We keep getting asked for the same thing by people who weld long frames and container parts: a six-axis arc-welding robot with a hollow wrist, riding on a 10 m floor track, so that one arm covers the whole job. I'd like us to build about 200 a year. It should carry 8 kg, reach 2032 mm to the wrist centre, and stand load moments of 16.1 N m on axes 4 and 5 and 5.9 N m on axis 6. Give it at least 6.5 m of usable travel at 0.8 m/s or better, and at least 180°/s on the three big arm axes. The wire tip should come back to within 0.5 mm, or the seam misses.

It runs on 200 V three-phase and welds at 250 A all day, or 350 A half the time, in spatter and fine weld dust. The torch plugs in with a standard Euro connector (M33x2). The controller (50 kg, M10 feet, 260 mm along the track by 340 across) and the welding source (100 kg, M10 feet, 520 by 260) are bought cabinets, and you need to find them a place. If the control ever fails, the big axes must stop on something solid, even at full speed, fully stretched and loaded. Without the cabinets, keep the whole thing under 2 tonnes. It gets bolted to an ordinary concrete floor.

We're a general machine builder, so plan around our shop. The big mill takes a welded piece up to about 2.2 m long, and the boring head stops at about 100 mm diameter.

---

## What full stretch asks of each axis

With 8 kg, 16.1 N m puts the load's centre 205 mm beyond the wrist centre. I estimate the elbow at 28 kg, feeder 6, forearm 13, wrist 4 and upper arm 22.

- J3 holds 13 × 0.65 + 4 × 1.1 + 8 × 1.32 + 1.7 (elbow less feeder) = 25 kg m, or 246 N m.
- J2 holds 25 + 59 × 0.84 + 22 × 0.4 = 83.5 kg m, or 820 N m.
- J1 holds nothing, but must accelerate about 150 kg m², rotor included.

| Axis | Needs, N m | Rated / peak, N m | Gearing | Speed |
|---|---|---|---|---|
| J1 | acceleration | 490 / 1,225 | 4 × 32.54 = 130 | 210°/s |
| J2 | 820 | 784 / 1,960 | 120 | 210°/s |
| J3 | 246 | 245 / 612 | 120 | 220°/s |
| J4 | 16.1 | 44 / 110 | 10 × 110/18 = 61 | 430°/s |
| J5 | 16.1 | 30 / 60 | 45 × 27/21 = 58 | 450°/s |
| J6 | 5.9 | 19 / 28 | 30 × 27/21 = 39 | 720°/s |

J1 reaches full speed in 3.67 / (1,225 / 150) = 0.45 s. J2 and J3 have no reserve of rated torque at full stretch. An arm on a track can drive along the seam and seldom needs to stretch, but the brief asks for 8 kg at full reach. Both reducers bear that well within their peak torque, so it costs life, not load. The rating sets a reducer's life, which falls with about the 10/3 power of torque: J2, 5 % over, would keep (784 / 820)^(10/3) = 86 % of it even if it always worked at full stretch.

## Layout choices

| Question | Chosen | Rejected, and why |
|---|---|---|
| Track drive | Rack and pinion | A ball screw of 45 mm root over 7.4 m whips at about 120 rpm; 0.8 m/s on a 40 mm lead needs 1,200. A belt's stretch grows with its free length. |
| Bed | Two 150 x 100 x 6 tubes on ties | A 20 mm plate 926 wide weighs 1.45 t; with arm, carriage, platform and rails it passes 2 t. |
| Cabinets | On a platform behind the carriage | At the track's end, every motor and encoder cable would flex in the chain. The platform costs 730 mm of travel, which we can spare. |
| Upper arm | One-sided, on the reducers' own bearings | A fork needs a second bearing in line at each joint. |
| Wrist motors | At the front of the forearm | A 60 mm square motor can't share a 97 mm swing body with a 50 mm passage. |

Reach is 75 + 840 + √(195² + 1,100²) = 2,032 mm.

## A bed in pieces that the mill can take

Five sections of 1,998 mm fit the mill. Each is welded, stress relieved, then milled, so the rail and rack seats are cut after the weld has pulled. Flange faces and dowel holes are cut from the same zero. A round dowel and a diamond pin locate each splice. Rails and racks run across the splices and end only on milled seats.

Feet stand every 999 mm. A 3 kN block midway bends a beam by 3,000 × 999³ / (48 × 210,000 × 4.66 × 10⁶) = 0.06 mm. With the arm along the track, where the carriage's blocks are 530 mm apart, J2's peak torque adds 1,960 / 0.53 = 3.7 kN across two blocks, each rated at 49.5 kN.

The 12 N m motor, a 10:1 gearbox and a 72 mm pinion give 12 × 10 / 0.036 = 3.3 kN, or 3 kN after losses. That moves roughly 700 kg, cabinets included, at about 3 m/s², since the motor's own rotor counts as another 300 kg through the gearing.

## Getting the cables through

J1's reducer is hollow, and a sleeve of 44 mm bore carries the harness up its middle. In J4 the torch cable runs in an insulating pipe 54 mm outside, within a liner 80.4 mm inside. The wrist motors' wires pass through the 13 mm ring between them, and twist round the pipe as far as a collar in the forearm. Only the torch cable passes the wrist. Its rear end turns on a swivel, so J4 and J6 don't wring it.

Six 10 mm² cores carry 250 A at 4.2 A/mm²; 350 A at half duty heats them the same. A phenolic disc 14 mm thick keeps the current out of the wrist, and the torch's screws end in it.

## Play at the wire tip

The torch's contact tip is about 372 mm from the wrist centre, so play in J4's last gears counts 372 / 82.5 = 4.5 times. That pair is lapped, and an eccentric bush under the gearhead sets it to 0.015 mm: 0.07 at the tip. The bush is 0.5 mm off centre, and 15° of swing moves the pinion 0.13 mm. J6's mitre pair is lapped and shimmed to 0.04, which gives 0.08 at the tip.

## Stopping an arm that has run away

Stretched, loaded and at 210°/s, the arm and rotor carry about 1,000 J about J1. A rigid stop would pass the blow into the castings. Instead, the turret's dog meets a pin of soft S355, 30 mm thick at its seat and 20 mm where it is struck. Work-hardening to about 450 MPa, it bends at 4,500 mm³ × 450 MPa = 2 kN m; struck 46 mm from its seat, that is 44 kN, and 1,000 J bends it about 23 mm, or 1,000 / (44 − 1.225 / 0.1425) = 28 mm if the motor still drives at its peak. Whether the dog still catches the pin there has to be worked out. J2 has a similar pin in the upper arm, whose sum must also count the arm's weight. J3 stops on polyurethane sleeves. Forearm, wrist and load, 24 kg m² at 220°/s, carry 177 J; in a sleeve's 4 mm that is at least 177 / 0.004 = 44 kN, and the M12 screw that meets it shears at about 40 in class 8.8. J3 needs bending pins too, sized for that blow and the rotor's share, and met early enough that the gear case stays off the arm's cable clamp while they bend. Pins and sleeves are changed after a crash.

## Pieces and how they are made

Two hundred a year pays for patterns, but not for die-casting tools.

| Pieces | Material | Process | What it asks of the shape |
|---|---|---|---|
| Base, J1 gear case, turret | Cast iron | Sand cast, milled | 1.5° draft, 3 mm stock on most milled faces |
| Upper arm, elbow, forearm, nose, wrist member, swing body | A356 | Sand cast, milled | Core openings in the hollow ones; two windows in the upper arm |
| Beams, ties, riser, platform | S235 | Sawn or laser-cut, welded | Milling stock on welded seats |
| Spur and mitre gears | 16MnCr5 | Turned, cut, case-hardened, ground | Last gears of J4 and J6 lapped in pairs |
| Rack | C45 | Milled, teeth cut and induction-hardened | Slides on its screws to a gauge |
| Spindle, sleeve, J5 hub, drive shafts | C45 | Turned; seal and bearing seats ground where needed | Seats on one axis |
| Drum and lid, motor cover, pinion guard, J4 liner | PA12 | Powder printed | 3 mm walls on the covers, 1.2 mm on the liner |
| Track covers, chain trough | S235 | Laser-cut, folded | Bend radius equal to thickness |

The forearm tube is 115 mm outside with a 4 mm wall. Even J3's whole peak torque gives only 612,000 / 37,400 = 16 MPa, against some 60 that A356 bears in fatigue in the T6 temper, which the parts list must still name.

The boring head shapes several fits. The 182, 134 and 110 mm pilots that line up motors and reducers at J1 and J2 are ground. Wide pilots that centre no shaft are milled with 0.1 mm play. J4's 125 mm bearings are bedded in retaining compound.

Servomotors with brakes, reducers, hypoid sets, rails, energy chain, feeder and torch are bought.

## Assembly and service

1. Bolt the sections together, then fit racks, rails, carriage, drive and platform.
2. Build J1 in its gear case; set it on the base, then add the turret.
3. Fit both reducers to the upper arm on the bench and hang it on the turret.
4. Build wrist and nose on the bench, join them to the forearm and elbow, and mount the whole.
5. Fit feeder, torch and covers.

The wrist motors' harness unplugs at two couplers behind the elbow's gear case. The four carriage blocks and the pinion are oiled automatically; the platform's two blocks are greased by hand.

## Check against the brief

| Target | Verdict |
|---|---|
| 8 kg at 2032 mm | Reach met. Load within peak torque, but at full stretch J2 is about 5 % over its reducer's rating and J3 is right at its own; life there to be tested |
| 16.1 / 16.1 / 5.9 N m | Met: 44 / 30 / 19 rated |
| 10 m track, 6.5 m travel | Met: 9.99 m nominal bed, 7.35 m between buffers |
| 0.8 m/s; 180°/s | Met: 1 m/s; 210°/s at the slowest |
| Wire tip within 0.5 mm | To be tested; J4's and J6's last gears take 0.15, and the play of the track and of all other gears, at full reach, has yet to be added |
| 250 A, 350 A at half duty | Missed at the far ends of J1 and J3, where the leads bend too hard; elsewhere sized for it, heating to be tested |
| 200 V three-phase | Motors and wiring are for 200 V; the source draws 37 A of its 40 at 350 A of arc. The controller's draw on its 16 A line is still to be worked out |
| Euro connector | Met: M33 x 2 on feeder and torch plug |
| Cabinets | Foot patterns met. Front bearer, standing still: (490 × 1.92 × 305 + 981 × 355 / 3) / 5,100 = 79 MPa, where S235 yields at 235; on the move, to be tested |
| Solid stops | Missed at J3, whose stops are too weak; J1's pin worked out but for its hold on the dog, J2's not yet; all three to be tested |
| Dust and spatter | Lip seals at the joints; to be tested. The wrist motors' cover relies on a bead of sealant |
| Under 2 t | Met by estimate: 1.78 t; the first one to be weighed |
| Bolted to concrete | Two M16 anchors in each of 20 feet; their hold to be tested |
| 200 a year, mill and boring head | Limits of mill and boring head met: sections 1,998 mm of 2,200, and pilots and bearing seats over 100 mm ground, milled with play or bedded; shop hours for 200 a year not worked out |

One trade-off and one open hazard remain. J6's motor also turns when J5 moves: at J5's full 450°/s, only about 330°/s is left for J6 in the unfavourable direction. At the far ends of J1 and J3, the welding leads and wire conduit bend about twice as hard as is usual, so they are wearing parts. A lead that breaks at 250 A can start a fire, so the controller must halt J1 and J3 short of those ends; the angles have to be worked out from the bend the leads allow, and cost some swing.

The model that follows still has J3's screws and the full swing of J1 and J3. I won't release it until both are put right and the pins of J1 and J2 are fully worked out.

design.py (build123d, millimetres) builds the pieces and their assembly, and ends with product, the parts list, where each made piece names the folder of its shop programs. Part 1 of 7:

FILE: design.py
"""Six-axis arc-welding robot with a hollow wrist (8 kg, 2032 mm) on a 10 m floor track."""

import math
from bisect import bisect
from collections import namedtuple
from dataclasses import dataclass, replace
from functools import cache, wraps
from itertools import accumulate

from build123d import *


# ---------------------------------------------------------------- axes and pose
BASE_Z = 600  # floor to the base's face
J2_OUT, J2_UP, ARM_L, J4_UP, FORE_L, FLANGE_L = 75, 450, 840, 195, 1100, 75
PASSAGE_D = 50  # for the torch cable, through forearm and wrist
BASE_HEADING = 90  # the base's front faces the work
# At zero the upper arm stands upright and the forearm points level to the front.
POSE = {"J1": -81, "J2": 24, "J3": 49, "J4": 103, "J5": 74, "J6": 60}
LIMITS = {"J1": (-170, 170), "J2": (-90, 145), "J3": (-150, 70), "J4": (-190, 190), "J5": (-140, 140), "J6": (-270, 270)}
OVERRUN, J3_REAR_OVERRUN = {"J1": 0.5, "J2": 0.5, "J3": 2}, 8  # from the controller's limits to the hard stops

# ---------------------------------------------------------------- fits and standard parts
FIT = 0.03  # comes off a pilot or spigot
WIDE_FIT = 0.1  # the play of a pilot that centres no shaft, is too wide for the boring head, and is milled
PRESS, CUP_PRESS = 0.01, 0.03  # interference of a ball bearing's one tight ring, and of a drawn cup in aluminium (R6)
BOND = 0.02  # the play of a ring that slides in and is bedded in retaining compound
NIP = 0.2  # stays open under a part that clamps a crossed roller bearing's ring, which may be 0.12 under its width
FLOAT = 0.5  # stays open behind the outer ring of a bearing whose shaft is located elsewhere
LEAD = 0.5  # lead-in chamfer
BURR = 0.3  # is sanded off the sawn and laser-cut edges that a hand meets
STOCK, SEAT_STOCK, CARRIAGE_STOCK, PLATE_STOCK = 3, 4, 5, 2  # left to mill on a casting, on a welded seat, under the carriage and on the riser
DRAFT = 1.5
Thread = namedtuple("Thread", "pitch clear head socket")
METRIC = {3: Thread(0.5, 3.4, 5.5, 2.5), 4: Thread(0.7, 4.5, 7, 3), 5: Thread(0.8, 5.5, 8.5, 4), 6: Thread(1, 6.6, 10, 5),
          8: Thread(1.25, 9, 13, 6), 10: Thread(1.5, 11, 16, 8), 12: Thread(1.75, 13.5, 18, 10), 16: Thread(2, 18, 24, 14), 20: Thread(2.5, 22, 30, 17)}
Ring = namedtuple("Ring", "bore outer width")
J1_BEARING, J4_BEARING, J5_BEARING, J6_BEARING = Ring(60, 78, 10), Ring(100, 125, 13), Ring(50, 66, 8), Ring(70, 81, 5)
SHAFT_BEARING, CAP_BEARING, NEEDLE_BEARING = Ring(10, 22, 6), Ring(25, 37, 7), Ring(14, 20, 12)  # sealed 6900 and 6805, and HK1412
THRUST_BEARING, CROSS_BEARING = Ring(12, 28, 8), Ring(15, 28, 7)  # sealed angular-contact 7001 and 7902, in pairs back to back, which clamping preloads
LOCK_NUT, LOCK_NUT_PITCH = Ring(12, 22, 4), 1  # KM1
# A 7001 pair may be 0.24 under its width. Its spacer is ground, between 1.5 and 1.9, to stand so far proud of the measured bore, and the nose clamps it
THRUST_SPACER, THRUST_SPACER_BLANK, THRUST_PROUD = Ring(23, 27.8, 1.6), 2, 0.03
THRUST_STACK = THRUST_SPACER.width + 2 * THRUST_BEARING.width
NEEDLES, NEEDLE_D, NEEDLE_CUP_T = 18, 2, 1
SHIM = 0.5  # picked from 0.3 to 0.7 at assembly, for the preload of J4 and the backlash of the wrist
J4_SHIM, J5_SHIM, CROSS_SHIM = Ring(100.4, 108, SHIM), Ring(61, 65.6, SHIM), Ring(15.05, 21, SHIM)
J1_SEAL, J1_OUTPUT_SEAL, J2_SEAL, J3_SEAL = Ring(50, 72, 8), Ring(170, 180, 6), Ring(35, 52, 7), Ring(25, 40, 7)
J4_SEAL, J5_SEAL, J6_SEAL, LINER_SEAL = Ring(110, 130, 12), Ring(55, 63, 4), Ring(72, 79, 4), Ring(52, 58, 4)
O_RINGS, SQUEEZE = {"J1": (182, 2), "J1 motor": (106, 2), "J1 outlet": (10, 2), "J2": (54, 2), "J3": (42, 2), "Cap": (80, 1)}, 0.2  # bore, cord
PLUG_D, PLUG_PITCH, PLUG_L, DRIVER_PLUG_PITCH = 8, 1, 8, 1.5  # DIN 906
Key = namedtuple("Key", "width height length depth")  # DIN 6885 A; depth in the shaft
SPUR_KEY, CROSS_KEY = Key(3, 3, 14, 1.8), Key(5, 5, 22, 3)
STOP_PAD, STOP_PAD_GRIP, STOP_BOSS_D = Ring(24, 32, 16), 0.4, 36  # a polyurethane sleeve on the J2 pin, or on the head of an M16 screw
# Stretched out with 8 kg at 210 degrees a second, the arm carries 800 J about J1 and 720 J about J2, and each rotor about 200 J more.
# In an overrun a pin of ductile steel takes that by bending at the mouth of its seat (4500 mm3 x 450 MPa = 2 kN m), and is then changed
StopPin = namedtuple("StopPin", "d seat free neck")
STOP_PINS, J2_CRASH = {"J1": StopPin(30, 46, 42, 20), "J2": StopPin(30, 55, 23, STOP_PAD.bore)}, 8  # J2 comes to rest so many degrees past its limit

# Servomotors with brake and encoder: square flange, round pilot, keyed shaft
Motor = namedtuple("Motor", "side body cap pilot circle screw flange shaft reach key sockets", defaults=["side"])
TRACK_MOTOR = Motor(174, 180, 40, 114.3, 200, 12, 18, 35, 60, Key(10, 8, 45, 5))
J1_MOTOR = Motor(130, 155, 22, 110, 145, 8, 12, 19, 39, Key(6, 6, 14, 3.5))
J2_MOTOR = Motor(130, 190, 28, 110, 145, 8, 12, 24, 50, Key(8, 7, 32, 4))
J3_MOTOR = Motor(90, 155, 22, 80, 100, 6, 10, 14, 35, Key(5, 5, 20, 3))
WRIST_MOTOR = Motor(60, 90, 15, 50, 70, 4, 7, 9, 24, SPUR_KEY, "open")
J4_MOTOR = WRIST_MOTOR._replace(cap=12, sockets="sealed")  # it stands outside the housings
PILOT_H, MOTOR_SEAMS = 3, (0.3, 0.72)  # the seams between end shields and stator, as shares of the body

# Two-stage cycloidal reducers, measured from the output's face into the unit
Reducer = namedtuple("Reducer", "output body outer length flange_from flange_to input bore")
J1_REDUCER = Reducer(176, 182, 222, 68, 24, 46, 66, 54)
J2_REDUCER = Reducer(134, 160, 189, 74, 18, 40, J2_SEAL.bore, 0)
J3_REDUCER = Reducer(94, 113, 133, 62, 17, 35, J3_SEAL.bore, 0)
J1_CYCLOID, J2_RATIO, J3_RATIO, PLANETARY, J5_HYPOID, J6_HYPOID = 32.54, 120, 120, 10, 45, 30
BACKLASH = 0.04  # off each gear's teeth, in modules
Gear = namedtuple("Gear", "module teeth backlash", defaults=[BACKLASH])
TRACK_PINION, J1_PINION, J1_WHEEL = Gear(3, 24), Gear(1.5, 28), Gear(1.5, 112)
WRIST_PINION, WRIST_WHEEL = Gear(1, 21), Gear(1, 27)
# The last stages of J4 and J6 are lapped in pairs, and set by an eccentric and by shims to 0.015 and 0.04 of play: 0.07 and 0.08 at the wire's tip
J4_PINION, J4_WHEEL, MITRE = Gear(1.5, 18, 0.005), Gear(1.5, 110, 0.005), Gear(2, 36, 0.01)
MITRE_FACE = 8


def polar(r, angle):
    return r * math.cos(math.radians(angle)), r * math.sin(math.radians(angle))


def centres(a, b):
    return a.module * (a.teeth + b.teeth) / 2


# ---------------------------------------------------------------- track
# The bed is five like sections, each two racks long. Each is welded, stress relieved and milled by itself, and they are bolted together on site.
# Rails and racks run on over each splice, and end only in the middle of a milled seat.
SECTION_L, SECTIONS, MIDDLE_X, TRACK_Y = 1998, 5, 1400, -255
FOOT, FOOT_Y = (180, 260, 20), 440
ANCHOR_X, ANCHOR_Y, ANCHOR_D = 55, 535, 18  # outside the beams, where drill and socket reach them from above
TIE, TIE_L, TIE_PITCH, TIES = (100, 80, 5), 926, SECTION_L / 2, 2 * SECTIONS  # tube: width, height, wall
BEAM, BEAM_Y, BEAM_CAP_T, BEAM_CAP_FROM, SPLICE_Z, SPLICE_DOWEL = (150, 100, 6), 388, 20, 30, 62, (12, 30)
BEAM_L, BEAM_CAP_STOCK = SECTION_L - 2 * BEAM_CAP_T, 5
DIAMOND_PRESS, DIAMOND_PLAY = {4: 0.016, 5: 0.016, 8: 0.02, 12: 0.025}, 0.01  # a diamond pin's shank is p6, and its head g6
TIE_TOP = FOOT[2] + TIE[1]
BEAM_TOP = TIE_TOP + BEAM[1]
SEAT_T, RAIL_SEAT_W, RACK_SEAT_W, RACK_SEAT_BACK = 12, 50, 30, 20
SEAT_TOP = BEAM_TOP + SEAT_T
RAIL_Y, RAIL_W, RAIL_H, RAIL_WAIST, RAIL_PITCH, RAIL_END = 400, 34, 29, 25, 80, 39  # size 35
RAIL_HOLES = {"Long end rail": 14, "Rail": 25, "Short end rail": 11}  # the two end rails are one rail cut in two
RAIL_L = {name: (holes - 1) * RAIL_PITCH + 2 * RAIL_END for name, holes in RAIL_HOLES.items()}
BLOCK_H, BLOCK_W, BLOCK_L, BLOCK_GAP, BLOCK_X = 48, 100, 112.4, 7.5, (-330, 200)
RACK_TEETH, RACKS, RACK_SIDE, RACK_Y, RACK_SCREW_BACK = 106, 2 * SECTIONS - 1, 29, 320, 15  # straight teeth
RACK_L = RACK_TEETH * math.pi * TRACK_PINION.module
COVER_T, COVER_FROM, COVER_TOP, COVER_LIP, COVER_SCREW_Z, COVER_PITCH = 2, 168, 287, 80, 182, 400
CARRIAGE_X, CARRIAGE_HALF, CARRIAGE_T = (-420, 290), 455, 20
CARRIAGE_Z = SEAT_TOP + BLOCK_H
DECK_Z = CARRIAGE_Z + CARRIAGE_T
POST, BUFFER_D, BUFFER_H = (80, 80, 220), 100, 60
DRIVE_AT = (50, -RACK_Y + TRACK_PINION.module * TRACK_PINION.teeth / 2)
GEARBOX_D, GEARBOX_H, GEARBOX_FLANGE, GEARBOX_PILOT, GEARBOX_SHAFT, GEARBOX_KEY = 160, 145, 18, 100, 32, Key(10, 8, 50, 5)
TRACK_PINION_AT, TRACK_PINION_W, TRACK_HUB = 37, 30, (56, 27)  # its teeth below the gearbox's face, their width, and its hub
GUARD_D, GUARD_H, GUARD_FLANGE, GUARD_T, GUARD_WASHER, GUARD_OIL_Z, OIL_SLOT = 89, 67, 140, 4, Ring(6.4, 18, 1.6), -27, (64, 30, 12)
RISER, RISER_Y, RISER_TOP_T, RISER_TOP_X, RISER_TOP_Y = (300, 300, 10), -30, 25 - PLATE_STOCK, (-185, 225), (-200, 210)
VENT_AT = (0, RISER_Y - TRACK_Y)  # in the carriage, under the riser
RISER_H = BASE_Z - RISER_TOP_T - DECK_Z
GUSSET = (130, 240, 10)
TRAY_T, TRAY_W, TRAY_H = 3, 166, 40
CHAIN_W, CHAIN_H, CHAIN_PITCH, CHAIN_WALL, CHAIN_R, CHAIN_TAB = 150, 70, 62.5, 8, 150, 60
CHAIN_SPARE, CHAIN_BRACKET_T, CHAIN_BRACKET_X = 300, 6, (178, 400)
CHAIN_UPPER = [(3250, 432), (3050, 410), (2800, 365), (2560, 312), (2420, 288), (2250, 270), (2030, 260), (1820, 264), (1630, 282), (1415, 318), (1220, 372),
               (1020, 442), (800, 517), (620, 582), (470, 636), (410, 641), (350, 641)]  # the upper run's middle: x, z
OILER_AT, OILER_PANEL = (-125, 345), (38, 182)  # y, z on the riser's side; x, z on the oiler's
POINTER_X, POINTER_Z, POINTER_BAR, POINTER_REBATE = 1060, 164, (280, 45, 50), (9, 24)  # the rebate clears the cover and its screw
# The platform on which controller, console and welding source ride behind the carriage; y from the track's middle
RUNNER, RUNNER_X, RUNNER_Y, BOLSTER_X, BOLSTER_W = (50, 50, 4), (-1400, -375), 350, -1080, 140
FRAME_TUBE, BEARER_X, PLATFORM_Y, PLATFORM_T = (40, 40, 3), (-1380, BOLSTER_X, -660), (-895, 385), 3
WING_X, WING_W, LEG_L, SHELF_T = -105, 480, 320, 3
BEARER_Z = DECK_Z + RUNNER[1] + FRAME_TUBE[1] / 2
PLATFORM_Z = BEARER_Z + FRAME_TUBE[1] / 2
LEG_Z = PLATFORM_Z + PLATFORM_T + FRAME_TUBE[1]
SHELF_RAIL_Z = (LEG_Z - FRAME_TUBE[1] / 2, LEG_Z + LEG_L + FRAME_TUBE[1] / 2)  # the sills under the legs, and the frame on them

# ---------------------------------------------------------------- base and J1 (x to the front, z from the base's face)
BASE_HALF, BASE_FOOT_T, BASE_BOLT, BASE_H, BASE_WALL, BASE_RIM_T = 170, 24, 145, 205, 9, 20
BASE_SIDE = [(-140, 95, 25), (-100, 138, 25), (100, 138, 25), (122, 116, 10), (205, 116, 30)]  # half the plan: x, y, radius
PLATE_X, PLATE_Z, PLATE, PLATE_WINDOW = 143, 112, (160, 146, 5), (124, 110)
GASKET_T = 2
PLATE_BACK = -PLATE_X - (1 - SQUEEZE) * GASKET_T
DRUM_PAD_Y, DRUM_HOLE_Z, DRUM_Z, DRUM_D, DRUM_BACK, DRUM_RIM, DRUM_TIP, SHELL = 141, 150, 210, 232, 152, 194, 238, 3
DRUM_DIMPLE = (20, 2)
CASE_SHOULDER, CASE_NECK_D, CASE_TOP = ((470, 214), (252, 264)), 250, 312
CASE_STEP, CASE_COLLAR_D, CASE_LIP_D, CASE_BROW = 296, 244, 238, (170, 152, 273)  # the brow in front of the neck: its front, width and top
J1_FACE, J1_FLOOR, J1_TEETH, J1_INPUT_FLANGE = 318, 226, (228, 244), 104
J1_MOTOR_X = centres(J1_PINION, J1_WHEEL)
J1_RIM, J1_RIM_D = J1_FACE - 6, 186  # the top of the reducer's case, which holds its output seal
# Grease goes in under the wheel, rises into the reducer, passes round its discs and main bearings, and leaves at the top, through the turret
J1_DISCS, J1_DISC_BORE, J1_WAY_IN, J1_WAY_OUT, J1_WAY_D = (270, 286), 100, (62, 0), (-56, 0), PLUG_D - PLUG_PITCH
J1_STOP_R, J1_STOP_ANGLE, J1_DOG_W = 142.5, -15, 27  # the pin's seat lies beside the pinion's pocket
J1_STOP_AT, J1_STOP_SEAT = polar(J1_STOP_R, J1_STOP_ANGLE), CASE_TOP - STOP_PINS["J1"].free
SLEEVE_BORE, SLEEVE_FLANGE = 44, (76, 4)
SOCKET_AT, SOCKET, SOCKET_INSERT = (0, 134), (93, 43, 26), 12  # heavy-duty connector on the plate: y, z; its housing; how far its insert reaches in
EARTH_AT, EARTH_WASHER, BED_EARTH_WASHER = (45, 78), Ring(5.3, 10, 0.6), Ring(8.4, 15, 0.8)
SCREEN_POST_AT, SCREEN_POST_ROOM_D = (-29, DRUM_HOLE_Z), 13  # a brass standoff on the base's bare pad earths the encoders' screens
SCREEN_POST_M = 5  # both threads, major diameter
SCREEN_POST_PITCH = 0.8  # thread pitch
SCREEN_POST_L = 20  # length of the hexagon, the height that it gives
SCREEN_POST_STUD = 8  # stud length
SCREEN_POST_AF = 8  # width across flats
SCREEN_POST_DEPTH = 10  # female thread depth
BOARD, BOARD_AT, BOARD_LIFT, BATTERY, BATTERY_AT = (96, 46, 1.6), (0, 205), 8, (68, 64, 18.5), (0, 268)
BOARD_EARTH_AT, BOARD_EARTH_D = (-42, -3), 1.7  # the plated hole of the screens' earth lead

# ---------------------------------------------------------------- turret and J2 (s runs to the arm's side)
TURRET_D, TURRET_FROM, TURRET_DECK, TURRET_FLOOR, TURRET_TOP = 232, 315, 332, 350, 546
TURRET_REAR, TURRET_FRONT, TURRET_RIGHT, TURRET_LEFT, TURRET_ROOF_X, TURRET_WALL = -48, 182, 66, 116, 96, 10
CHEEK_REAR, CHEEK_KNEE, CHEEK_CROWN, CHEEK_SWEEP, CHEEK_TAIL_S = -92, 470, -16, 190, 48  # the wall that carries J2 sweeps down to the rear, and curls in
TUB_REAR, TUB_TOP, HOOP_FROM, HOOP_POST = -104, 408, 90, 34  # the round shell about the harness, and the hoop over the motor's far end
TURRET_TAIL = [(-90, -2), (-154, 30, 12), (-143, 64, 30), (-60, 100, 0), (-40, 40)]  # backs the dog of the J1 stop
TURRET_GATE = (-145, 42)  # a milled flat on the tail
TURRET_HOLE, ZERO_NOTCH = (-49, 386), (10, 10, 2.5)  # in its front: y, z; the mastering mark in its ring: width, height, depth
J2_MOTOR_S, J2_BOLT_S, J2_FACE_S = 27, 43, 57
MAST_T, MAST_S, MAST_TIP, MAST_WASHER, MAST_NUT = 8, J2_MOTOR_S - STOCK - 1, (-254, 566), Ring(5.3, 20, 1.2), Ring(5, 8, 4.7)
MAST_BOSS_D = 20
GUIDE, GUIDE_AT, GUIDE_FLARE = Ring(76, 104, 32), (-158, 386), 3  # the round cable guide under the mast; x, z
INSERT_T, INSERT_GRIP, INSERT_SLIT, INSERT_BORES = 20, 0.4, 1, ((18, 16), (-14, 24))  # its rubber insert; harness and welding leads: from the middle, diameter
GUIDE_S, GUIDE_WASHER = MAST_S - MAST_T - GUIDE.width / 2, Ring(8.4, 16, 1.6)

# ---------------------------------------------------------------- upper arm (z from J2 to J3)
ARM_PARTING, ARM_WALL = 118, 7
# z, back x, front x, outer s, inner s, fullness
ARM_ROWS = [(-74, -76, 72, 182, 106, 3), (0, -80, 72, 182, 106, 3), (50, -96, 56, 182, 104, 3), (120, -117, 26, 181, 99, 3.2), (200, -131, 1, 179, 94, 3.4),
            (310, -138, -19, 174, 92, 3.4), (440, -136, -30, 168, 90, 3.4), (570, -125, -25, 161, 89, 3.4), (680, -105, 2, 155, 89, 3.2),
            (770, -77, 40, 150, 91, 3), (840, -54, 52, 146, 94, 2.8), (890, -50, 50, 144, 96, 2.8)]
J2_ARM_S = J2_FACE_S + J2_REDUCER.flange_to
J3_MOTOR_S, J3_BOLT_S, J3_FACE_S = 26, 39, 50
J3_ARM_S = J3_FACE_S + J3_REDUCER.flange_to
SHOULDER_HUB = [(194, J2_ARM_S - STOCK), (196, ARM_PARTING), (194, 127, 20), (172, 143, 30), (110, 156)]  # diameter, s, blend
ELBOW_HUB = [(136, J3_ARM_S - STOCK), (138, ARM_PARTING), (134, 128, 40), (112, 146, 40), (84, 155, 10), (74, 155), (68, 150)]
ARM_CLAMPS = [(310, 142), (690, 108)]  # z, and how far behind the axis
ARM_WINDOWS, ARM_WINDOW_S = [(-80, 300), (-76, 560)], 86  # where the core is held
J2_STOP_R, J2_SADDLE_D, J2_DOG_ANGLE, J2_DOG_S = 122, 202, 113, 69  # angles about a joint run from +x toward +z
J2_DOG_SEAT, J2_DOG_BOSS_D, J2_DOG_ROOM_D = J2_DOG_S + STOP_PAD.width + STOP_PINS["J2"].free, 62, 42
J3_STOP_R, J3_STOP_ANGLES, J3_DOG_BOSS_D, J3_DOG_S = 88, (210, 277), 26, 66  # rear and front
J3_SWELL, J3_SWELL_S = [(-52, 40, 12), (-98, -42, 110), (-86, -180, 12), (-40, -44, 12)], 134  # the arm's back swells under the hub to hold the rear stop: x, z from J3, and its outer face

# ---------------------------------------------------------------- elbow and J4 (x along the forearm, from J3)
ELBOW_R, ELBOW_RIGHT, ELBOW_LEFT = 67, 60, 14
# The neck bends from the J3 hub up into the gear case, and swells to meet it.
# Each section: x, z of its inner edge and of its outer edge; s at the inner edge, at the ridge and at the outer edge; how far it reaches to the left
NECK_ROWS = [(-6, 63, -6, -63, 55, 55, 53, 12), (38, 64, 52, -63, 58, 59, 52, 14), (76, 61, 116, -38, 58, 60, 49, 14), (99, 60, 172, 4, 59, 61, 47, 14),
             (108, 72, 208, 52, 68, 66, 48, 22), (108, 96, 230, 95, 75, 74, 54, 52), (108, 126, 241, 126, 83, 86, 68, 76), (108, 156, 241, 156, 91, 96, 82, 84), (108, 184, 234, 184, 92, 96, 84, 84)]
NECK_RIDGE, NECK_WALL = 0.55, 7  # the ridge's place between the two edges
NECK_CLIP_AT = (176, 34)
GEAR_CASE = [(202, 100), (212, 150, 280), (211, 185, 175), (198, 218, 160), (170, 252)]  # diameter, x, blend
RIM_HOLES_X, RIM_HOLES_R, RIM_HOLES = 126, 104, range(165, 206, 10)  # the row of holes for cable clips on the gear case's rim: angles about J4
J4_REAR, J4_FLOOR, J4_FRONT, J4_COVER_T, J4_COVER_D, J4_TAB = 112, 165, 245, 8, 204, (66, -126)
J4_CHAMBER, J4_TEETH, J4_BORE, J4_COVER_PILOT, PIPE_WALL = 174, (146, 162), 84, 12, 2
J4_DROP = centres(J4_PINION, J4_WHEEL)
GEARHEAD_D, GEARHEAD_FLANGE, GEARHEAD_SHAFT, GEARHEAD_KEY = 48, 8, 12, Key(4, 4, 14, 2.5)
# The eccentric's lever swings 15 degrees each way, which moves the pinion 0.13; 1 mm at its tip is 0.007 of backlash
ECCENTRIC_D, ECCENTRICITY, ECCENTRIC_T, ECCENTRIC_COLLAR = 54, 0.5, 10, (62, 4)
ECCENTRIC_LEVER, ECCENTRIC_LOCK_R, ECCENTRIC_SLOT, ECCENTRIC_WASHER = ((11, 25), (21, 50)), 42, (28, 6), Ring(4.3, 12, 1)
J4_COVER_FACE = J4_REAR - J4_COVER_T
GEARHEAD_SEAT = J4_COVER_FACE - ECCENTRIC_COLLAR[1]
J4_MOTOR_X = GEARHEAD_SEAT - GEARHEAD_FLANGE
J4_LINER_FLANGE, J4_LINER_MOUTH, J4_LINER_WALL = 124, 99, 1.2
RING_D, RING_X = 170, (247, 262)
GLAND_AT, GLAND_D, GLAND_PITCH, GLAND_BORE = (42, 0), 20, 1.5, 11
STRUT_T, STRUT_Y, STRUT_Z = 4, (36, 66), (72, 134)
FEEDER_FRONT, FEEDER_L, FEEDER_HALF, FEEDER_Z = -60, 266, 65, (50, 308)

# ---------------------------------------------------------------- forearm and wrist (s runs to the motors' side)
TUBE_D, TUBE_WALL, TUBE_FROM, TUBE_FOOT_D = 115, 4, 254, 138
BOX_FROM, BOX_SPLIT, BOX_TO, BOX_HALF, BOX_CROWN, BOX_DECK, BOX_R = 640, 815, 840, 69, 63, 58, 45
BAY_FROM, BAY_OPEN, BOX_BOSS = 686, 703, 6
NOSE_TO, NOSE_IN, NOSE_OUT, NOSE_HALF, NOSE_WALLS = 960, 34, 100, 46, (852, 948)
SHAFT_S, SHAFT_Z, MOTOR_Z = (78, 81), 15, 31  # the J6 shaft lies further out, so that its pinion passes over the teeth of the J5 ring
MOTOR_S = [s - math.sqrt(centres(WRIST_PINION, WRIST_WHEEL) ** 2 - (MOTOR_Z - SHAFT_Z) ** 2) for s in SHAFT_S]
SHAFTS, MOTORS = ((-SHAFT_S[0], SHAFT_Z), (-SHAFT_S[1], -SHAFT_Z)), ((-MOTOR_S[0], MOTOR_Z), (-MOTOR_S[1], -MOTOR_Z))  # J5, J6
MOTOR_PLATE_T = 0.5
WRIST_MOTOR_X = BOX_SPLIT - MOTOR_PLATE_T
SPUR_FROM, SPUR_HUB, SPUR_W, SHAFT_BEARING_X, PINION_BEARING_X, PIN_X, SHAFT_TO = 820, 9, 10, 840, 1034, 944, 953
WHEEL_SET_BACK = 3  # its hub is shorter, so that its end screw clears the motor's pilot
SPUR_KEY_X = SPUR_FROM + 1 + (WHEEL_SET_BACK + SPUR_HUB + SPUR_W) / 2
WRIST_R, WRIST_IN, WRIST_POCKET_S, WRIST_PARTING, WRIST_CAP_S, WRIST_OUT, WRIST_CHAMBER = 49, 48, 63, 76, 91, 99, 80
J5_BEARING_S, J5_HUB_END, CROSS_KEY_S, CROSS_END, CAP_BEARING_S = 53, 59, 72.5, 86, 88.5
HYPOID_TIP_D, HYPOID_TEETH = 13.6, ((56, 76), (36, 50))  # the pinions over their teeth, which are 2.9 deep; the inner and outer diameter of each ring's
HYPOID_ROOTS = [s - HYPOID_TIP_D / 2 - 0.2 for s in SHAFT_S]
SWING_IN, SWING_SIDE, SWING_FRONT, SWING_SIDE_D, SWING_D, SWING_CHAMBER = 25, 42, 59, 97, 95, 77
SWING_REAR, SWING_FLOOR, SWING_ISLAND, SWING_GROOVE_S = 22, 27.5, (57, 31), 28.8  # round the liner's seal
RETAINER_T, INSULATOR_T, MOUNT_PILOT = 9, 14, 6
TORCH_MOUNT_L, TORCH_STRAIGHT, TORCH_BEND, TORCH_BEND_R, TORCH_NOZZLE_L = 64, 110, 45, 70, 75

# ---------------------------------------------------------------- what holds the cables
CLIP_W, CLIP_WALL, CLIP_FOOT, CLIP_GAP = 14, 2.5, 3, 8
TWIN_BORES, TWIN_H, TWIN_W = ((-13, 16), (17, 24)), 28, 24  # harness and welding leads: from the screw, diameter
BRACKET_X, BRACKET_Y, BRACKET_H, BRACKET_T = (-46, -22), (14, 58), 130, 5
TOOL_SOCKET = (10, 34)  # M8, under the forearm, for a seam sensor or another tool
COUPLERS, COUPLER_Z = {"power": (24, 56, 86), "encoder": (16, 44, 32)}, sum(STRUT_Z) / 2  # where the forearm's harness plugs in, on the far strut: diameter, length, and its clamp's screw

# ---------------------------------------------------------------- working planes
UP, AHEAD, SIDE = Plane.XY, Plane.YZ, Plane.XZ  # their normals: +z, +x, and -y (s)
J2_PLANE = SIDE.shift_origin((J2_OUT, 0, J2_UP))
GUIDE_PLANE = SIDE.offset(GUIDE_S).shift_origin((GUIDE_AT[0], -GUIDE_S, GUIDE_AT[1]))
J3_PLANE = SIDE.shift_origin((0, 0, ARM_L))
J4_PLANE = AHEAD.shift_origin((0, 0, J4_UP))
J5_PLANE = SIDE.shift_origin((FORE_L, 0, 0))
CENTRE = ((0, 0),)
FLIP = Rot(180, 0, 0)
CUT = Mode.SUBTRACT


def circle(d, count, start=0, at=(0, 0), leave_out=()):
    spots = [polar(d / 2, start + 360 * k / count) for k in range(count) if k not in leave_out]
    return tuple((at[0] + u, at[1] + v) for u, v in spots)


def grid(us, vs):
    return tuple((u, v) for u in us for v in vs)


def row(pitch, count, middle=0):
    return [middle + pitch * (k - (count - 1) / 2) for k in range(count)]


def mirrored(half):
    return [*half, *((u, -v, *rest) for u, v, *rest in reversed(half) if v)]


def spot(plane, point, level, way=1):
    """A place on a plane, its z axis along the normal or against it."""
    return plane.location * Pos(*point, level) * (Pos() if way > 0 else FLIP)


@dataclass(frozen=True)
class Bolts:
    """A pattern of screws. level: the joint's face on the plane; way: the side that the heads are on; grip: from there to the heads."""
    plane: Plane
    level: float
    way: int
    points: tuple
    d: float
    length: float
    grip: float
    standard: str = "ISO4762"

    def on(self, plane):
        return replace(self, plane=plane)

    def places(self):
        return [spot(self.plane, p, self.level + self.way * self.grip, self.way) for p in self.points]

    def seat(self):
        """Where the first screw passes the joint's face."""
        return spot(self.plane, self.points[0], self.level, self.way)


def motor_bolts(motor, plane, level, way, length, at=(0, 0), spacer=0, leave_out=()):
    return Bolts(plane, level, way, circle(motor.circle, 4, 45, at, leave_out), motor.screw, length, motor.flange + spacer)


# ---------------------------------------------------------------- screw patterns
# Screws in drives and joints, and all set screws, go in with medium thread locker.
SECTION_X = row(SECTION_L, SECTIONS, MIDDLE_X)
RAIL_JOINT = RAIL_L["Long end rail"] - SECTION_L / 2  # from a section's middle; the far side's lies as far the other way
RAIL_X = {"Long end rail": [SECTION_X[0] + RAIL_JOINT - RAIL_L["Long end rail"] / 2], "Rail": [x + RAIL_JOINT + RAIL_L["Rail"] / 2 for x in SECTION_X[:-1]],
          "Short end rail": [SECTION_X[-1] + RAIL_JOINT + RAIL_L["Short end rail"] / 2]}
RACK_X = row(RACK_L, RACKS, MIDDLE_X)
TIE_X = row(TIE_PITCH, TIES, MIDDLE_X)
LEG_Y = row(WING_W - FRAME_TUBE[0], 2, PLATFORM_Y[0] + WING_W / 2)
PLATFORM_X = (BEARER_X[0] - FRAME_TUBE[0] / 2, BEARER_X[-1] + FRAME_TUBE[0] / 2)
TRAVEL = [TIE_X[0] + POST[0] / 2 + BUFFER_H - BOLSTER_X + BOLSTER_W / 2, TIE_X[-1] - POST[0] / 2 - BUFFER_H - CARRIAGE_X[1]]
# The chain's bend moves half as far as the carriage: on the front buffer it needs 6.6 m of its 7.05, and the bend still lies in the tray.
CHAIN_FROM, CHAIN_BEND_X = SECTION_X[1] + (TIE_PITCH + CHAIN_TAB) / 2, CHAIN_UPPER[-1][0] + TRAVEL[1] / 2 + CHAIN_SPARE
SPLICE_BOLT = Bolts(AHEAD, 0, -1, ((45, SPLICE_Z),), 16, 40, BEAM_CAP_T)
RUNNER_BOLTS = Bolts(UP, CARRIAGE_T, 1, grid([RUNNER_X[1] - 22, *row(106, 2, BOLSTER_X)], [0]), 10, 20, RUNNER[2])
RAIL_BOLTS = {name: Bolts(UP, 0, 1, grid(row(RAIL_PITCH, holes), [0]), 8, 25, 17) for name, holes in RAIL_HOLES.items()}
RACK_BOLTS = Bolts(UP, 0, 1, grid(row(125, 8), [-RACK_SCREW_BACK]), 8, 30, 20)  # each rack slides on them to a gauge rack laid over its joint
COVER_BOLTS = Bolts(SIDE, 0, 1, grid(row(COVER_PITCH, 5), [0]), 6, 10, COVER_T)
TRAY_BOLTS = Bolts(UP, 0, 1, grid(row(TIE_PITCH, 2), row(60, 2)), 4, 10, TRAY_T, "ISO10642")
CHAIN_FOOT_BOLTS = Bolts(UP, 0, 1, grid([TIE_PITCH / 2], row(110, 2)), 5, 16, TRAY_T + CHAIN_WALL)
CHAIN_HEAD_BOLTS = Bolts(UP, CHAIN_BRACKET_T, 1, grid([CHAIN_UPPER[-1][0] - CHAIN_TAB / 2], row(110, 2, RISER_Y)), 5, 14, CHAIN_WALL)
CHAIN_BRACKET_BOLTS = Bolts(UP, 0, 1, grid([200], row(55, 3, RISER_Y)), 8, 20, CHAIN_BRACKET_T)
BLOCK_BOLTS = Bolts(UP, 0, 1, grid(row(62, 2), row(82, 2)), 10, 25, 9)
GEARBOX_BOLTS = Bolts(UP, 0, 1, circle(TRACK_MOTOR.circle, 4, 45), 12, 35, GEARBOX_FLANGE)  # loosened from the deck to set the pinion's mesh
GUARD_BOLTS = Bolts(UP, 0, -1, (polar(60, 30), polar(60, 150)), 6, 12, GUARD_T + GUARD_WASHER.width)
BED_EARTH_BOLT = Bolts(AHEAD, -POST[0] / 2, -1, ((0, 40),), 8, 12, BED_EARTH_WASHER.width)  # for the site's bonding conductor
TRACK_MOTOR_BOLTS = motor_bolts(TRACK_MOTOR, UP, GEARBOX_H, 1, 35)
OILER_BOLTS = Bolts(AHEAD, 0, 1, (*grid([-25, 45], [-12]), (70, 200)), 6, 12, 4)
DISTRIBUTOR_AT = (250, -150)
DISTRIBUTOR_BOLTS = Bolts(UP, 0, 1, grid([0], row(90, 2)), 6, 16, 6)
POINTER_BOLTS = Bolts(SIDE, 0, 1, grid([-118, 36, 118], [-5]), 6, 45, POINTER_BAR[1] - 7)
POINTER_BLOCK_BOLTS = Bolts(UP, POINTER_BAR[2] / 2, -1, grid(row(30, 2), [-27]), 6, 50, 38)  # from below
BASE_BOLTS = Bolts(UP, 0, 1, grid(row(2 * BASE_BOLT, 2), row(2 * BASE_BOLT, 2)), 16, 45, BASE_FOOT_T + 1, "ISO4017")
CASE_BOLTS = Bolts(UP, BASE_H, 1, grid([-100, 100], [-96, 96]) + grid([174], [-90, 90]), 10, 35, 19)
CLAMPING_SEAT = (16, 7)  # under each, for the screws that hold the gear case on the mill
PLATE_BOLTS = Bolts(AHEAD, -PLATE_X, -1, grid(row(143, 2), row(129, 2, PLATE_Z)), 5, 14, PLATE[2] - PLATE_BACK - PLATE_X + EARTH_WASHER.width)
SOCKET_BOLTS = Bolts(AHEAD, PLATE_BACK - PLATE[2], -1, grid(row(103, 2, SOCKET_AT[0]), row(32, 2, SOCKET_AT[1])), 4, 8, 4)
EARTH_BOLT = Bolts(AHEAD, PLATE_BACK - PLATE[2], 1, (EARTH_AT,), 5, 6, PLATE[2] + EARTH_WASHER.width)
DRUM_BOLTS = Bolts(SIDE, DRUM_PAD_Y, 1, grid(row(62, 2), row(34, 2, DRUM_HOLE_Z)), 5, 12, 5)
SCREEN_POST_THREAD = Bolts(SIDE, DRUM_PAD_Y, 1, (SCREEN_POST_AT,), SCREEN_POST_M, SCREEN_POST_STUD, 0)
SCREEN_BOLT = Bolts(UP, SCREEN_POST_L, 1, CENTRE, SCREEN_POST_M, 8, EARTH_WASHER.width)
LID_BOLTS = Bolts(SIDE, DRUM_RIM, 1, circle(DRUM_D - 18, 4, 45, (0, DRUM_Z)), 4.2, 16, 4, "TAPPING")
BOARD_BOLTS = Bolts(SIDE, DRUM_BACK + SHELL + BOARD_LIFT, 1, grid(row(BOARD[0] - 10, 2, BOARD_AT[0]), row(BOARD[1] - 10, 2, BOARD_AT[1])), 2.9, 9.5, BOARD[2], "TAPPING")
BATTERY_BOLTS = Bolts(SIDE, BOARD_BOLTS.level, 1, grid(row(BATTERY[0] + 10, 2, BATTERY_AT[0]), [BATTERY_AT[1]]), 2.9, 9.5, 2, "TAPPING")
J1_MOTOR_BOLTS = motor_bolts(J1_MOTOR, UP, BASE_H, -1, 25, (J1_MOTOR_X, 0))
J1_CASE_BOLTS = Bolts(UP, J1_FACE - J1_REDUCER.flange_to, 1, circle(204, 8, 22.5), 10, 40, J1_REDUCER.flange_to - J1_REDUCER.flange_from)
J1_OUTPUT_BOLTS = Bolts(UP, J1_FACE, 1, tuple(polar(76, angle) for angle in (0, 30, 60, 90, 120, 150, 170, 190, 265, 280)), 10, 30, 15)
J1_WHEEL_BOLTS = Bolts(UP, J1_TEETH[1], -1, circle(92, 6), 5, 16, 10.5)
SLEEVE_BOLTS = Bolts(UP, J1_FACE, 1, circle(64, 4, 45), 4, 10, SLEEVE_FLANGE[1])
MAST_BOLTS = Bolts(SIDE, MAST_S, -1, grid([-66], [432, 462]), 6, 20, MAST_T)
GUIDE_BOLTS = Bolts(UP, GUIDE.width / 2, 1, tuple(polar((GUIDE.bore + GUIDE.outer) / 4, angle) for angle in (50, 90)), 5, 20, MAST_T, "ISO10642")
INSERT_BOLT = Bolts(AHEAD, -GUIDE.outer / 2, -1, CENTRE, 8, 16, GUIDE_WASHER.width, "ISO4017")  # its tip locks the insert
J2_MOTOR_BOLTS = motor_bolts(J2_MOTOR, UP, J2_MOTOR_S, -1, 25)
J2_OUTPUT_BOLTS = Bolts(UP, J2_FACE_S, -1, circle(86, 12), 10, 30, J2_FACE_S - J2_BOLT_S)
J2_CASE_BOLTS = Bolts(UP, J2_ARM_S, -1, circle(175, 16, 11.25), 8, 35, J2_REDUCER.flange_to - J2_REDUCER.flange_from)
J3_MOTOR_BOLTS = motor_bolts(J3_MOTOR, UP, J3_MOTOR_S, -1, 20)
J3_OUTPUT_BOLTS = Bolts(UP, J3_FACE_S, -1, circle(62, 9), 8, 25, J3_FACE_S - J3_BOLT_S)
J3_CASE_BOLTS = Bolts(UP, J3_ARM_S, -1, circle(123, 16, 11.25), 5, 30, J3_REDUCER.flange_to - J3_REDUCER.flange_from)
WINDOW_BOLTS = Bolts(SIDE, ARM_WINDOW_S, -1, tuple((x, z + dz) for x, z in ARM_WINDOWS for dz in row(88, 2)), 4, 10, 2)
J4_COVER_BOLTS = Bolts(UP, J4_REAR, -1, circle(189, 12, leave_out=(8, 9, 10)), 5, 20, J4_COVER_T, "ISO10642")
J4_DOWELS, J4_DOWEL_OUT = circle(189, 2, 15), 4  # they keep the setting when the cover is refitted
J4_MOTOR_BOLTS = motor_bolts(J4_MOTOR, UP, J4_COVER_FACE, -1, 25, (0, -J4_DROP), GEARHEAD_FLANGE + ECCENTRIC_COLLAR[1])
ECCENTRIC_BOLT = Bolts(UP, J4_COVER_FACE, -1, ((-ECCENTRICITY, ECCENTRIC_LOCK_R - J4_DROP),), 4, 10, ECCENTRIC_COLLAR[1] + ECCENTRIC_WASHER.width)
J4_WHEEL_BOLTS = Bolts(UP, J4_FLOOR + 3, -1, circle(92, 12), 4, 30, J4_FLOOR + 3 - J4_TEETH[0])
TUBE_BOLTS = Bolts(UP, TUBE_FROM, -1, circle(125, 12, 15), 5, 16, TUBE_FROM - RING_X[0], "ISO10642")
STRUT_POINTS = grid(row(112, 2), [STRUT_Z[0] + 10, sum(STRUT_Z) / 2])
STRUT_BOLTS = Bolts(AHEAD, J4_REAR, -1, STRUT_POINTS, 6, 25, J4_COVER_T + STRUT_T)
FEEDER_BOLTS = Bolts(AHEAD, FEEDER_FRONT, 1, grid(row(112, 2), [STRUT_Z[0] + 10, STRUT_Z[1] - 10]), 6, 12, STRUT_T)
FEEDER_CASE_BOLTS = Bolts(SIDE, SHELL - FEEDER_HALF, -1, grid([FEEDER_FRONT - 26], row(120, 2, J4_UP)), 4, 10, SHELL)
BOX_BOLTS = Bolts(AHEAD, BOX_SPLIT, 1, (*grid([-18], [-55, 55]), *grid([30], [-45, 45]), (49, 0)), 6, 25, 14)
BOX_DOWELS, WRIST_DOWELS, DOWEL = grid([6], [-55, 55]), grid([-50], [-14, 14]), (5, 12)
WRIST_MOTOR_BOLTS = replace(motor_bolts(WRIST_MOTOR, AHEAD, BOX_SPLIT, -1, 16, spacer=MOTOR_PLATE_T),
                            points=circle(WRIST_MOTOR.circle, 4, 45, MOTORS[0], (2,)) + circle(WRIST_MOTOR.circle, 4, 45, MOTORS[1], (1,)))
BAY_REAR_BOLTS = Bolts(SIDE, BOX_DECK, 1, grid([BAY_FROM + 9], row(70, 2)), 4, 10, 4)
BAY_FRONT_BOLTS = Bolts(SIDE, NOSE_OUT, 1, grid([BOX_SPLIT + 20], row(84, 2)), 4, 10, SHELL, "ISO10642")
NOSE_COVER_BOLTS = Bolts(SIDE, NOSE_OUT, 1, (*grid([856], [-48, 48]), *grid([940], [-36, 36])), 3, 8, SHELL, "ISO10642")
WRIST_BOLTS = Bolts(AHEAD, NOSE_TO, -1, grid([-50, -75], [-35, 35]), 5, 20, NOSE_TO - NOSE_WALLS[1] - 2)
CAP_BOLTS = Bolts(UP, WRIST_CAP_S, 1, circle(88, 6), 3, 8, 2.5)
J5_RETAINER_BOLTS = Bolts(UP, J5_BEARING_S + J5_BEARING.width + SHIM, 1, circle(71.5, 6), 3, 8, 3, "ISO10642")
J5_HUB_BOLTS = Bolts(UP, SWING_SIDE, 1, circle(87, 8, leave_out=(0,)), 3, 8, 2)
J5_RING_BOLTS = Bolts(UP, J5_HUB_END, 1, circle(39, 6), 4, 16, 7, "ISO10642")
J5_HUB_DOWELS, J5_RING_DOWELS, J5_DOWEL = (polar(44.2, 112.5), polar(44.2, 247.5)), circle(39, 2, 30), (4, 10)  # they carry the torque of J5
J5_DOWEL_PAIRS = ((J5_HUB_DOWELS, SWING_SIDE), (J5_RING_DOWELS, J5_HUB_END))
J6_RETAINER_BOLTS = Bolts(UP, SWING_FRONT - NIP, 1, circle(87, 6, 30), 3, 12, 6 + NIP)
FLANGE_BACK = SWING_FRONT - 2  # the hollow gear ends short of it, so that the two clamp the bearing's inner ring
FLANGE_BOLTS = Bolts(UP, FLANGE_BACK - NIP, 1, circle(61, 6), 4, 20, 13.5 + NIP)
J6_DOWELS, J6_DOWEL = circle(61, 2, 30), (4, 10)  # they carry the torque of J6
TOOL_BOLTS = Bolts(UP, FLANGE_L, 1, circle(61, 6, 30), 4, 12, 6)

MOUNT_BOLTS = Bolts(UP, FLANGE_L + INSULATOR_T, 1, circle(61, 6, leave_out=(0, 3)), 4, 16, 7)  # they end in the insulator: no metal joins torch and arm
BRACKET_BOLTS = Bolts(UP, 0, 1, grid([sum(BRACKET_X) / 2], [33, 49]), 5, 12, BRACKET_T)
ARM_CLAMP_BOLTS = [Bolts(AHEAD, -back, -1, ((-ARM_PARTING - 8, z),), 6, 40, TWIN_H) for z, back in ARM_CLAMPS]
GLAND_THREAD = Bolts(UP, J4_COVER_FACE, -1, (GLAND_AT,), GLAND_D, 6, 0)
J2_DOG_AT = polar(J2_STOP_R, J2_DOG_ANGLE)
J3_STOP_BOLTS = Bolts(J3_PLANE, J3_ARM_S, -1, tuple(polar(J3_STOP_R, angle) for angle in J3_STOP_ANGLES), 16, 25, 0)
J3_REAR_STOP, J3_FRONT_STOP = J3_STOP_BOLTS.points
# Each pad is met by the head of a screw in the elbow: the rear one before the gear case can reach the arm's cable clamp, the front one just past the limit
J3_STOPS_AT = (LIMITS["J3"][0] - J3_REAR_OVERRUN, LIMITS["J3"][1] + OVERRUN["J3"])
J3_DOG_REACH = 2 * math.degrees(math.asin((STOP_PAD.outer + METRIC[12].head) / 4 / J3_STOP_R))
J3_DOG_BOLTS = Bolts(SIDE, J3_DOG_S, 1, tuple(polar(J3_STOP_R, pad + stop + math.copysign(J3_DOG_REACH, stop)) for pad, stop in zip(J3_STOP_ANGLES, J3_STOPS_AT)), 12, 20, 0)
J3_REAR_DOG, J3_FRONT_DOG = J3_DOG_BOLTS.points


def plug(plane, level, way, *points):
    return Bolts(plane, level, way, points, PLUG_D, PLUG_L, -0.5, "DIN906")


# Where the grease goes in and out
PLUGS = {"J1 inlet": plug(AHEAD, -134, -1, (0, J1_FLOOR + 5)), "J1 outlet": plug(UP, TURRET_FLOOR, 1, J1_WAY_OUT),
         **{f"{axis} {port}": plug(AHEAD, side * unit.outer / 2, side, (0, face + (unit.flange_from + unit.flange_to) / 2))
            for axis, unit, face in (("J2", J2_REDUCER, J2_FACE_S), ("J3", J3_REDUCER, J3_FACE_S)) for port, side in (("inlet", 1), ("outlet", -1))},
         "J4": plug(UP, J4_COVER_FACE, -1, polar(76, 90), polar(76, 180)), "cap": plug(UP, WRIST_OUT, 1, (28, 0)),
         "member": plug(AHEAD, FORE_L + WRIST_R, 1, (-70, 0)),
         **{f"swing {port}": plug(Plane(Rot(0, angle, 0) * AHEAD.location), SWING_SIDE_D / 2, 1, (-35, 0)) for port, angle in (("inlet", -157.5), ("outlet", 157.5))}}
SPUR_PLUGS = plug(SIDE, NOSE_OUT, 1, *grid([BOX_SPLIT + 11], row(66, 2)))
DRIVER_PLUGS = replace(plug(AHEAD, SHAFT_BEARING_X, -1, *WRIST_BOLTS.points), d=12, length=10)  # close the holes through which the wrist is screwed on

Clip = namedtuple("Clip", "d bolt angle")  # a loop clamp: its bore, its screw, and the side of the screw that the loop is on


def clip(d, plane, level, way, point, angle, screw=10):
    return Clip(d, Bolts(plane, level, way, (point,), 5, screw, CLIP_FOOT), angle)


BRACKET_CLIP = clip(18, SIDE, -BRACKET_Y[0], 1, (sum(BRACKET_X) / 2, BRACKET_H - 12), 0, 8)
DECK_CLIPS = {name: clip(d, UP, CARRIAGE_T, 1, (CARRIAGE_X[0] + 70, y), 90)
              for name, d, y in (("track cable", 16, -327), ("source supply", 32, -290), ("supply", 24, -237), ("robot cable", 32, -192), ("deck conduit", 12, -139), ("deck leads", 24, -103))}
DECK_CLIPS |= {name: clip(4, UP, CARRIAGE_T, 1, point, angle) for name, point, angle in (("near oil", (40, -150), 90), ("far oil", (40, -100), 90), ("rear oil", (-320, 200), 0))}  # for the oil lines
RISER_CLIPS = {name: clip(d, SIDE, RISER[1] / 2, 1, (x, 150), angle) for name, d, x, angle in (("riser leads", 24, -20, 180), ("riser conduit", 12, 10, 0))}
CLIPS = {"base": BRACKET_CLIP, "turret": BRACKET_CLIP, "mast": clip(12, SIDE, MAST_S - MAST_T, -1, MAST_TIP, 160, 20), **DECK_CLIPS, **RISER_CLIPS,
         "neck": clip(16, SIDE, ELBOW_RIGHT + 2, 1, NECK_CLIP_AT, -54), "far neck": clip(12, SIDE, -ELBOW_LEFT - 7, -1, NECK_CLIP_AT, -90),
         **{f"{use} coupler": clip(d, SIDE, -STRUT_Y[0] - STRUT_T, -1, (x, COUPLER_Z), 180, 8) for use, (d, _, x) in COUPLERS.items()},
         "box": clip(10, UP, -BOX_HALF, -1, (722, -35), 45, 8), "nose": clip(TOOL_SOCKET[0], UP, -BOX_HALF, -1, (830, -45), 90),
         "head": clip(24, UP, CHAIN_BRACKET_T, 1, (275, RISER_Y + 22.5), -90, 8), "source head": clip(32, UP, CHAIN_BRACKET_T, 1, (236, RISER_Y - 43), -50, 8)}

# ---------------------------------------------------------------- features
FEATURES = {}  # for each piece, the features that a machine cuts
_open = []


def piece(make):
    """Builds a piece once, and keeps the list of its machined features."""
    @cache
    @wraps(make)
    def made(*sizes):
        _open.append([])
        part = make(*sizes)
        FEATURES[id(part)] = _open.pop()
        return part
    return made


def note(kind, **sizes):
    if _open:
        _open[-1].append({"kind": kind, **sizes})


def outline(plane, corners, level=0):
    """A sketch through corners (u, v) or (u, v, radius)."""
    turn = sum(a[0] * b[1] - a[1] * b[0] for a, b in zip(corners, [*corners[1:], corners[0]]))
    with BuildSketch(plane.offset(level), mode=Mode.PRIVATE) as sketch:
        Polygon(*[c[:2] for c in (corners if turn > 0 else corners[::-1])], align=None)
        for u, v, *radius in corners:
            if radius and radius[0]:
                fillet(sketch.vertices().sort_by_distance((u, v, 0))[0], radius[0])
    return sketch.sketch


def box(us, vs, r=0):
    return [(us[0], vs[0], r), (us[1], vs[0], r), (us[1], vs[1], r), (us[0], vs[1], r)]


def centred(w, h, r=0, at=(0, 0)):
    return box(row(w, 2, at[0]), row(h, 2, at[1]), r)


def inset(corners, by):
    """An outline moved inward all round."""
    points, out = [Vector(c[0], c[1]) for c in corners], []
    turn = math.copysign(1, sum(a.cross(b).Z for a, b in zip(points, points[1:] + points[:1])))
    for k, (p, radius) in enumerate(zip(points, (sum(c[2:]) for c in corners))):
        a, b = (p - points[k - 1]).normalized(), (points[(k + 1) % len(points)] - p).normalized()
        q = p + Vector(-a.Y - b.Y, a.X + b.X) * (turn * by / (1 + a.dot(b)))
        out.append((q.X, q.Y, max(radius - math.copysign(1, turn * a.cross(b).Z) * by, 0) if radius else 0))
    return out


def prism(plane, corners, start, end, taper=0, edge=0, mode=Mode.ADD):
    """An outline extruded from one level to another, with draft, and with its far edge rounded."""
    way = math.copysign(1, end - start)
    corners, height = [(u, way * v, *r) for u, v, *r in corners], abs(end - start)
    with BuildPart(mode=Mode.PRIVATE) as tool:
        if taper:
            loft([outline(UP, corners), outline(UP, inset(corners, height * math.tan(math.radians(taper))), height)], ruled=True)
        else:
            extrude(outline(UP, corners), height)
        if edge:
            fillet(tool.faces().sort_by(Axis.Z)[-1].edges(), edge)
    placed = spot(plane, (0, 0), start, way) * tool.part
    if mode != Mode.PRIVATE:
        add(placed, mode=mode)
    return placed


def drafted(plane, corners, parting, low, high, edges=(0, 0), mode=Mode.ADD):
    """An outline extruded both ways from a mould's parting, with draft."""
    halves = [prism(plane, corners, parting, end, DRAFT, edge, Mode.PRIVATE) for end, edge in zip((low, high), edges)]
    add(halves[0] + halves[1], mode=mode)


def disc(plane, d, start, end, at=CENTRE, mode=Mode.ADD):
    with BuildSketch(plane.offset(start), mode=Mode.PRIVATE) as sketch:
        with Locations(*at):
            Circle(d / 2)
    extrude(sketch.sketch, end - start, mode=mode)


def chamfered(profile):
    """The points (radius, z) of a profile given as (diameter, z) or (diameter, z, chamfer)."""
    points, out = [Vector(p[0] / 2, p[1]) for p in profile], []
    for k, (p, given) in enumerate(zip(points, profile)):
        beside = (points[k - 1], points[(k + 1) % len(points)])
        out += [p + (q - p).normalized() * given[2] for q in beside] if len(given) > 2 and given[2] else [p]
    return [(p.X, p.Y) for p in out]


def revolved(profile, places=(Pos(),), mode=Mode.ADD):
    """A profile of (diameter, z) revolved about the z axis of each place."""
    with BuildPart(mode=Mode.PRIVATE) as tool:
        revolve(outline(Plane.XZ, chamfered(profile)), Axis.Z)
    with Locations(*places):
        add(tool.part, mode=mode)


def domed(profile, plane):
    """A solid of revolution about a plane's normal, through points (diameter, z) or (diameter, z, blend radius)."""
    with BuildPart(mode=Mode.PRIVATE) as tool:
        revolve(outline(Plane.XZ, [(d / 2, *rest) for d, *rest in solid(profile)]), Axis.Z)
    add(plane.location * tool.part)


def solid(profile):
    return [(0, profile[0][1]), *profile, (0, profile[-1][1])]


def turned(profile):
    note("turned", points=chamfered(profile))
    revolved(profile)


def ring(bore, outer, start, end, edge=0, mode=Mode.ADD):
    revolved([(bore, start, edge), (outer, start, edge), (outer, end, edge), (bore, end, edge)], mode=mode)


def hole_mouth(d, head, sink, cone):
    return [(0, sink), (head, sink), (head, 0), (d, 0)] if sink else [(0, 0), (cone, 0), (d, (d - cone) / 2)] if cone else [(0, 0), (d, 0)]


def drilled(plane, level, way, points, d, depth, through=True, head=0, sink=0, cone=0, ream=False):
    """Holes from a level into the piece; way is the side that they are open to. head, sink: a counterbore above that level; cone: a countersink."""
    places = [spot(plane, p, level, way) for p in points]
    note("hole", places=places, d=d, depth=depth, through=through, head=head, sink=sink, cone=cone, ream=ream, tap=0)
    floor = [(0, -depth)] if through else [(d - 0.2, -depth), (d - 0.2, -depth - 1), (0, -depth - 1 - point(d - 0.2))] if ream else [(0, -depth - point(d))]
    revolved([*hole_mouth(d, head, sink, cone), (d, -depth), *floor], places, CUT)


def point(d, angle=140):
    """The height of a drill's point."""
    return d / 2 / math.tan(math.radians(angle / 2))


def cleared(bolts, sink=0):
    """Clearance holes for a pattern of screws, with counterbores so high."""
    thread = METRIC[bolts.d]
    drilled(bolts.plane, bolts.level + bolts.way * bolts.grip, bolts.way, bolts.points, thread.clear, bolts.grip, sink=sink,
            head=thread.head + (0.5 if bolts.d == 3 else 1 if bolts.d < 8 else 2), cone=2.24 * bolts.d * (bolts.standard == "ISO10642"))


def sunk(bolts, thickness):
    """Clearance holes with milled seats for the heads, in a plate or bar so thick."""
    bored(bolts.plane, METRIC[bolts.d].head + 2, bolts.level + bolts.way * thickness, bolts.level + bolts.way * bolts.grip, bolts.points)
    cleared(bolts)


def tapped(bolts, through=0, fine=0, passage=0, cone=0, head=0, sink=0):
    """Tapped holes for a pattern of screws: blind, through so thick a wall, or at the mouth of so long a passage; cone: a countersink; head, sink: a spot face."""
    d, pitch = bolts.d, fine or METRIC[bolts.d].pitch
    deep = through or bolts.length - bolts.grip + 1.6 * pitch
    depth = through or passage or deep + 1.6 * pitch
    places = [spot(bolts.plane, p, bolts.level, bolts.way) for p in bolts.points]
    note("hole", places=places, d=d - pitch, depth=depth, through=bool(through), head=head, sink=sink, cone=cone, ream=False, tap=d, pitch=pitch, deep=deep)
    floor = [(0, -deep)] if through else [(d - pitch, -deep), (d - pitch, -depth), (0, -depth - point(d - pitch))]
    revolved([*hole_mouth(d, head, sink, cone), (d, -deep), *floor], places, CUT)


def bored(plane, d, start, end, at=CENTRE, lead=0, cored=0, fit=False, ground=False):
    """A milled round seat, open at start; cored: the hole that is there before; ground: it is too wide for the boring head, and is ground to H6."""
    places, depth = [spot(plane, p, start, start - end) for p in at], abs(end - start)
    note("round", places=places, d=d, depth=depth, lead=lead, cored=cored, fit=fit, ground=ground)
    mouth = [(d + 2 * lead, 0), (d, -lead)] if lead else [(d, 0)]
    revolved(solid([*mouth, (d, -depth)]), places, CUT)


def sealed_bore(name, plane, d, start, end, lead, cored=0, ground=False):
    """A seat with a recess at its mouth, in which the mating face squeezes an O-ring."""
    bore, cord = O_RINGS[name]
    floor = start + math.copysign((1 - SQUEEZE) * cord, end - start)
    bored(plane, max(bore + 2 * cord, d + 2.7 * cord), start, floor, cored=cored)
    bored(plane, d, floor, end, lead=lead, fit=True, ground=ground)


def spigot(plane, d, outer, start, end, at=CENTRE):
    """A milled round boss: all between it and the outer diameter is cut away."""
    places, depth = [spot(plane, p, start, start - end) for p in at], abs(end - start)
    note("spigot", places=places, d=d, outer=outer, depth=depth, lead=LEAD)
    revolved([(d - 2 * LEAD, 0), (d, -LEAD), (d, -depth), (outer, -depth), (outer, 0)], places, CUT)


def grooved(plane, inner, outer, start, end):
    """A milled ring groove, open at start."""
    places, depth = [spot(plane, (0, 0), start, start - end)], abs(end - start)
    note("groove", places=places, inner=inner, outer=outer, depth=depth)
    revolved([(inner, 0), (outer, 0), (outer, -depth), (inner, -depth)], places, CUT)


def pocketed(plane, size, r, start, end, at=(0, 0)):
    """A milled pocket with round corners, open at start."""
    note("pocket", places=[spot(plane, at, start, start - end)], size=size, r=r, depth=abs(end - start))
    with BuildSketch(plane.offset(start), mode=Mode.PRIVATE) as sketch:
        with Locations(at):
            if min(size) > 2 * r:
                RectangleRounded(*size, r)
            else:
                SlotOverall(max(size), min(size), rotation=90 * (size[1] > size[0]))
    extrude(sketch.sketch, end - start, mode=CUT)


def faced(plane, us, vs, level, way, stock=STOCK, along="u"):
    """A face milled flat at a level; the cutter runs out along u or v."""
    note("face", places=[spot(plane, (sum(us) / 2, sum(vs) / 2), level + way * stock, way)], size=(us[1] - us[0], vs[1] - vs[0]), depth=stock, along=along)
    prism(plane, box(us, vs), level, level + way * (stock + 1), mode=CUT)
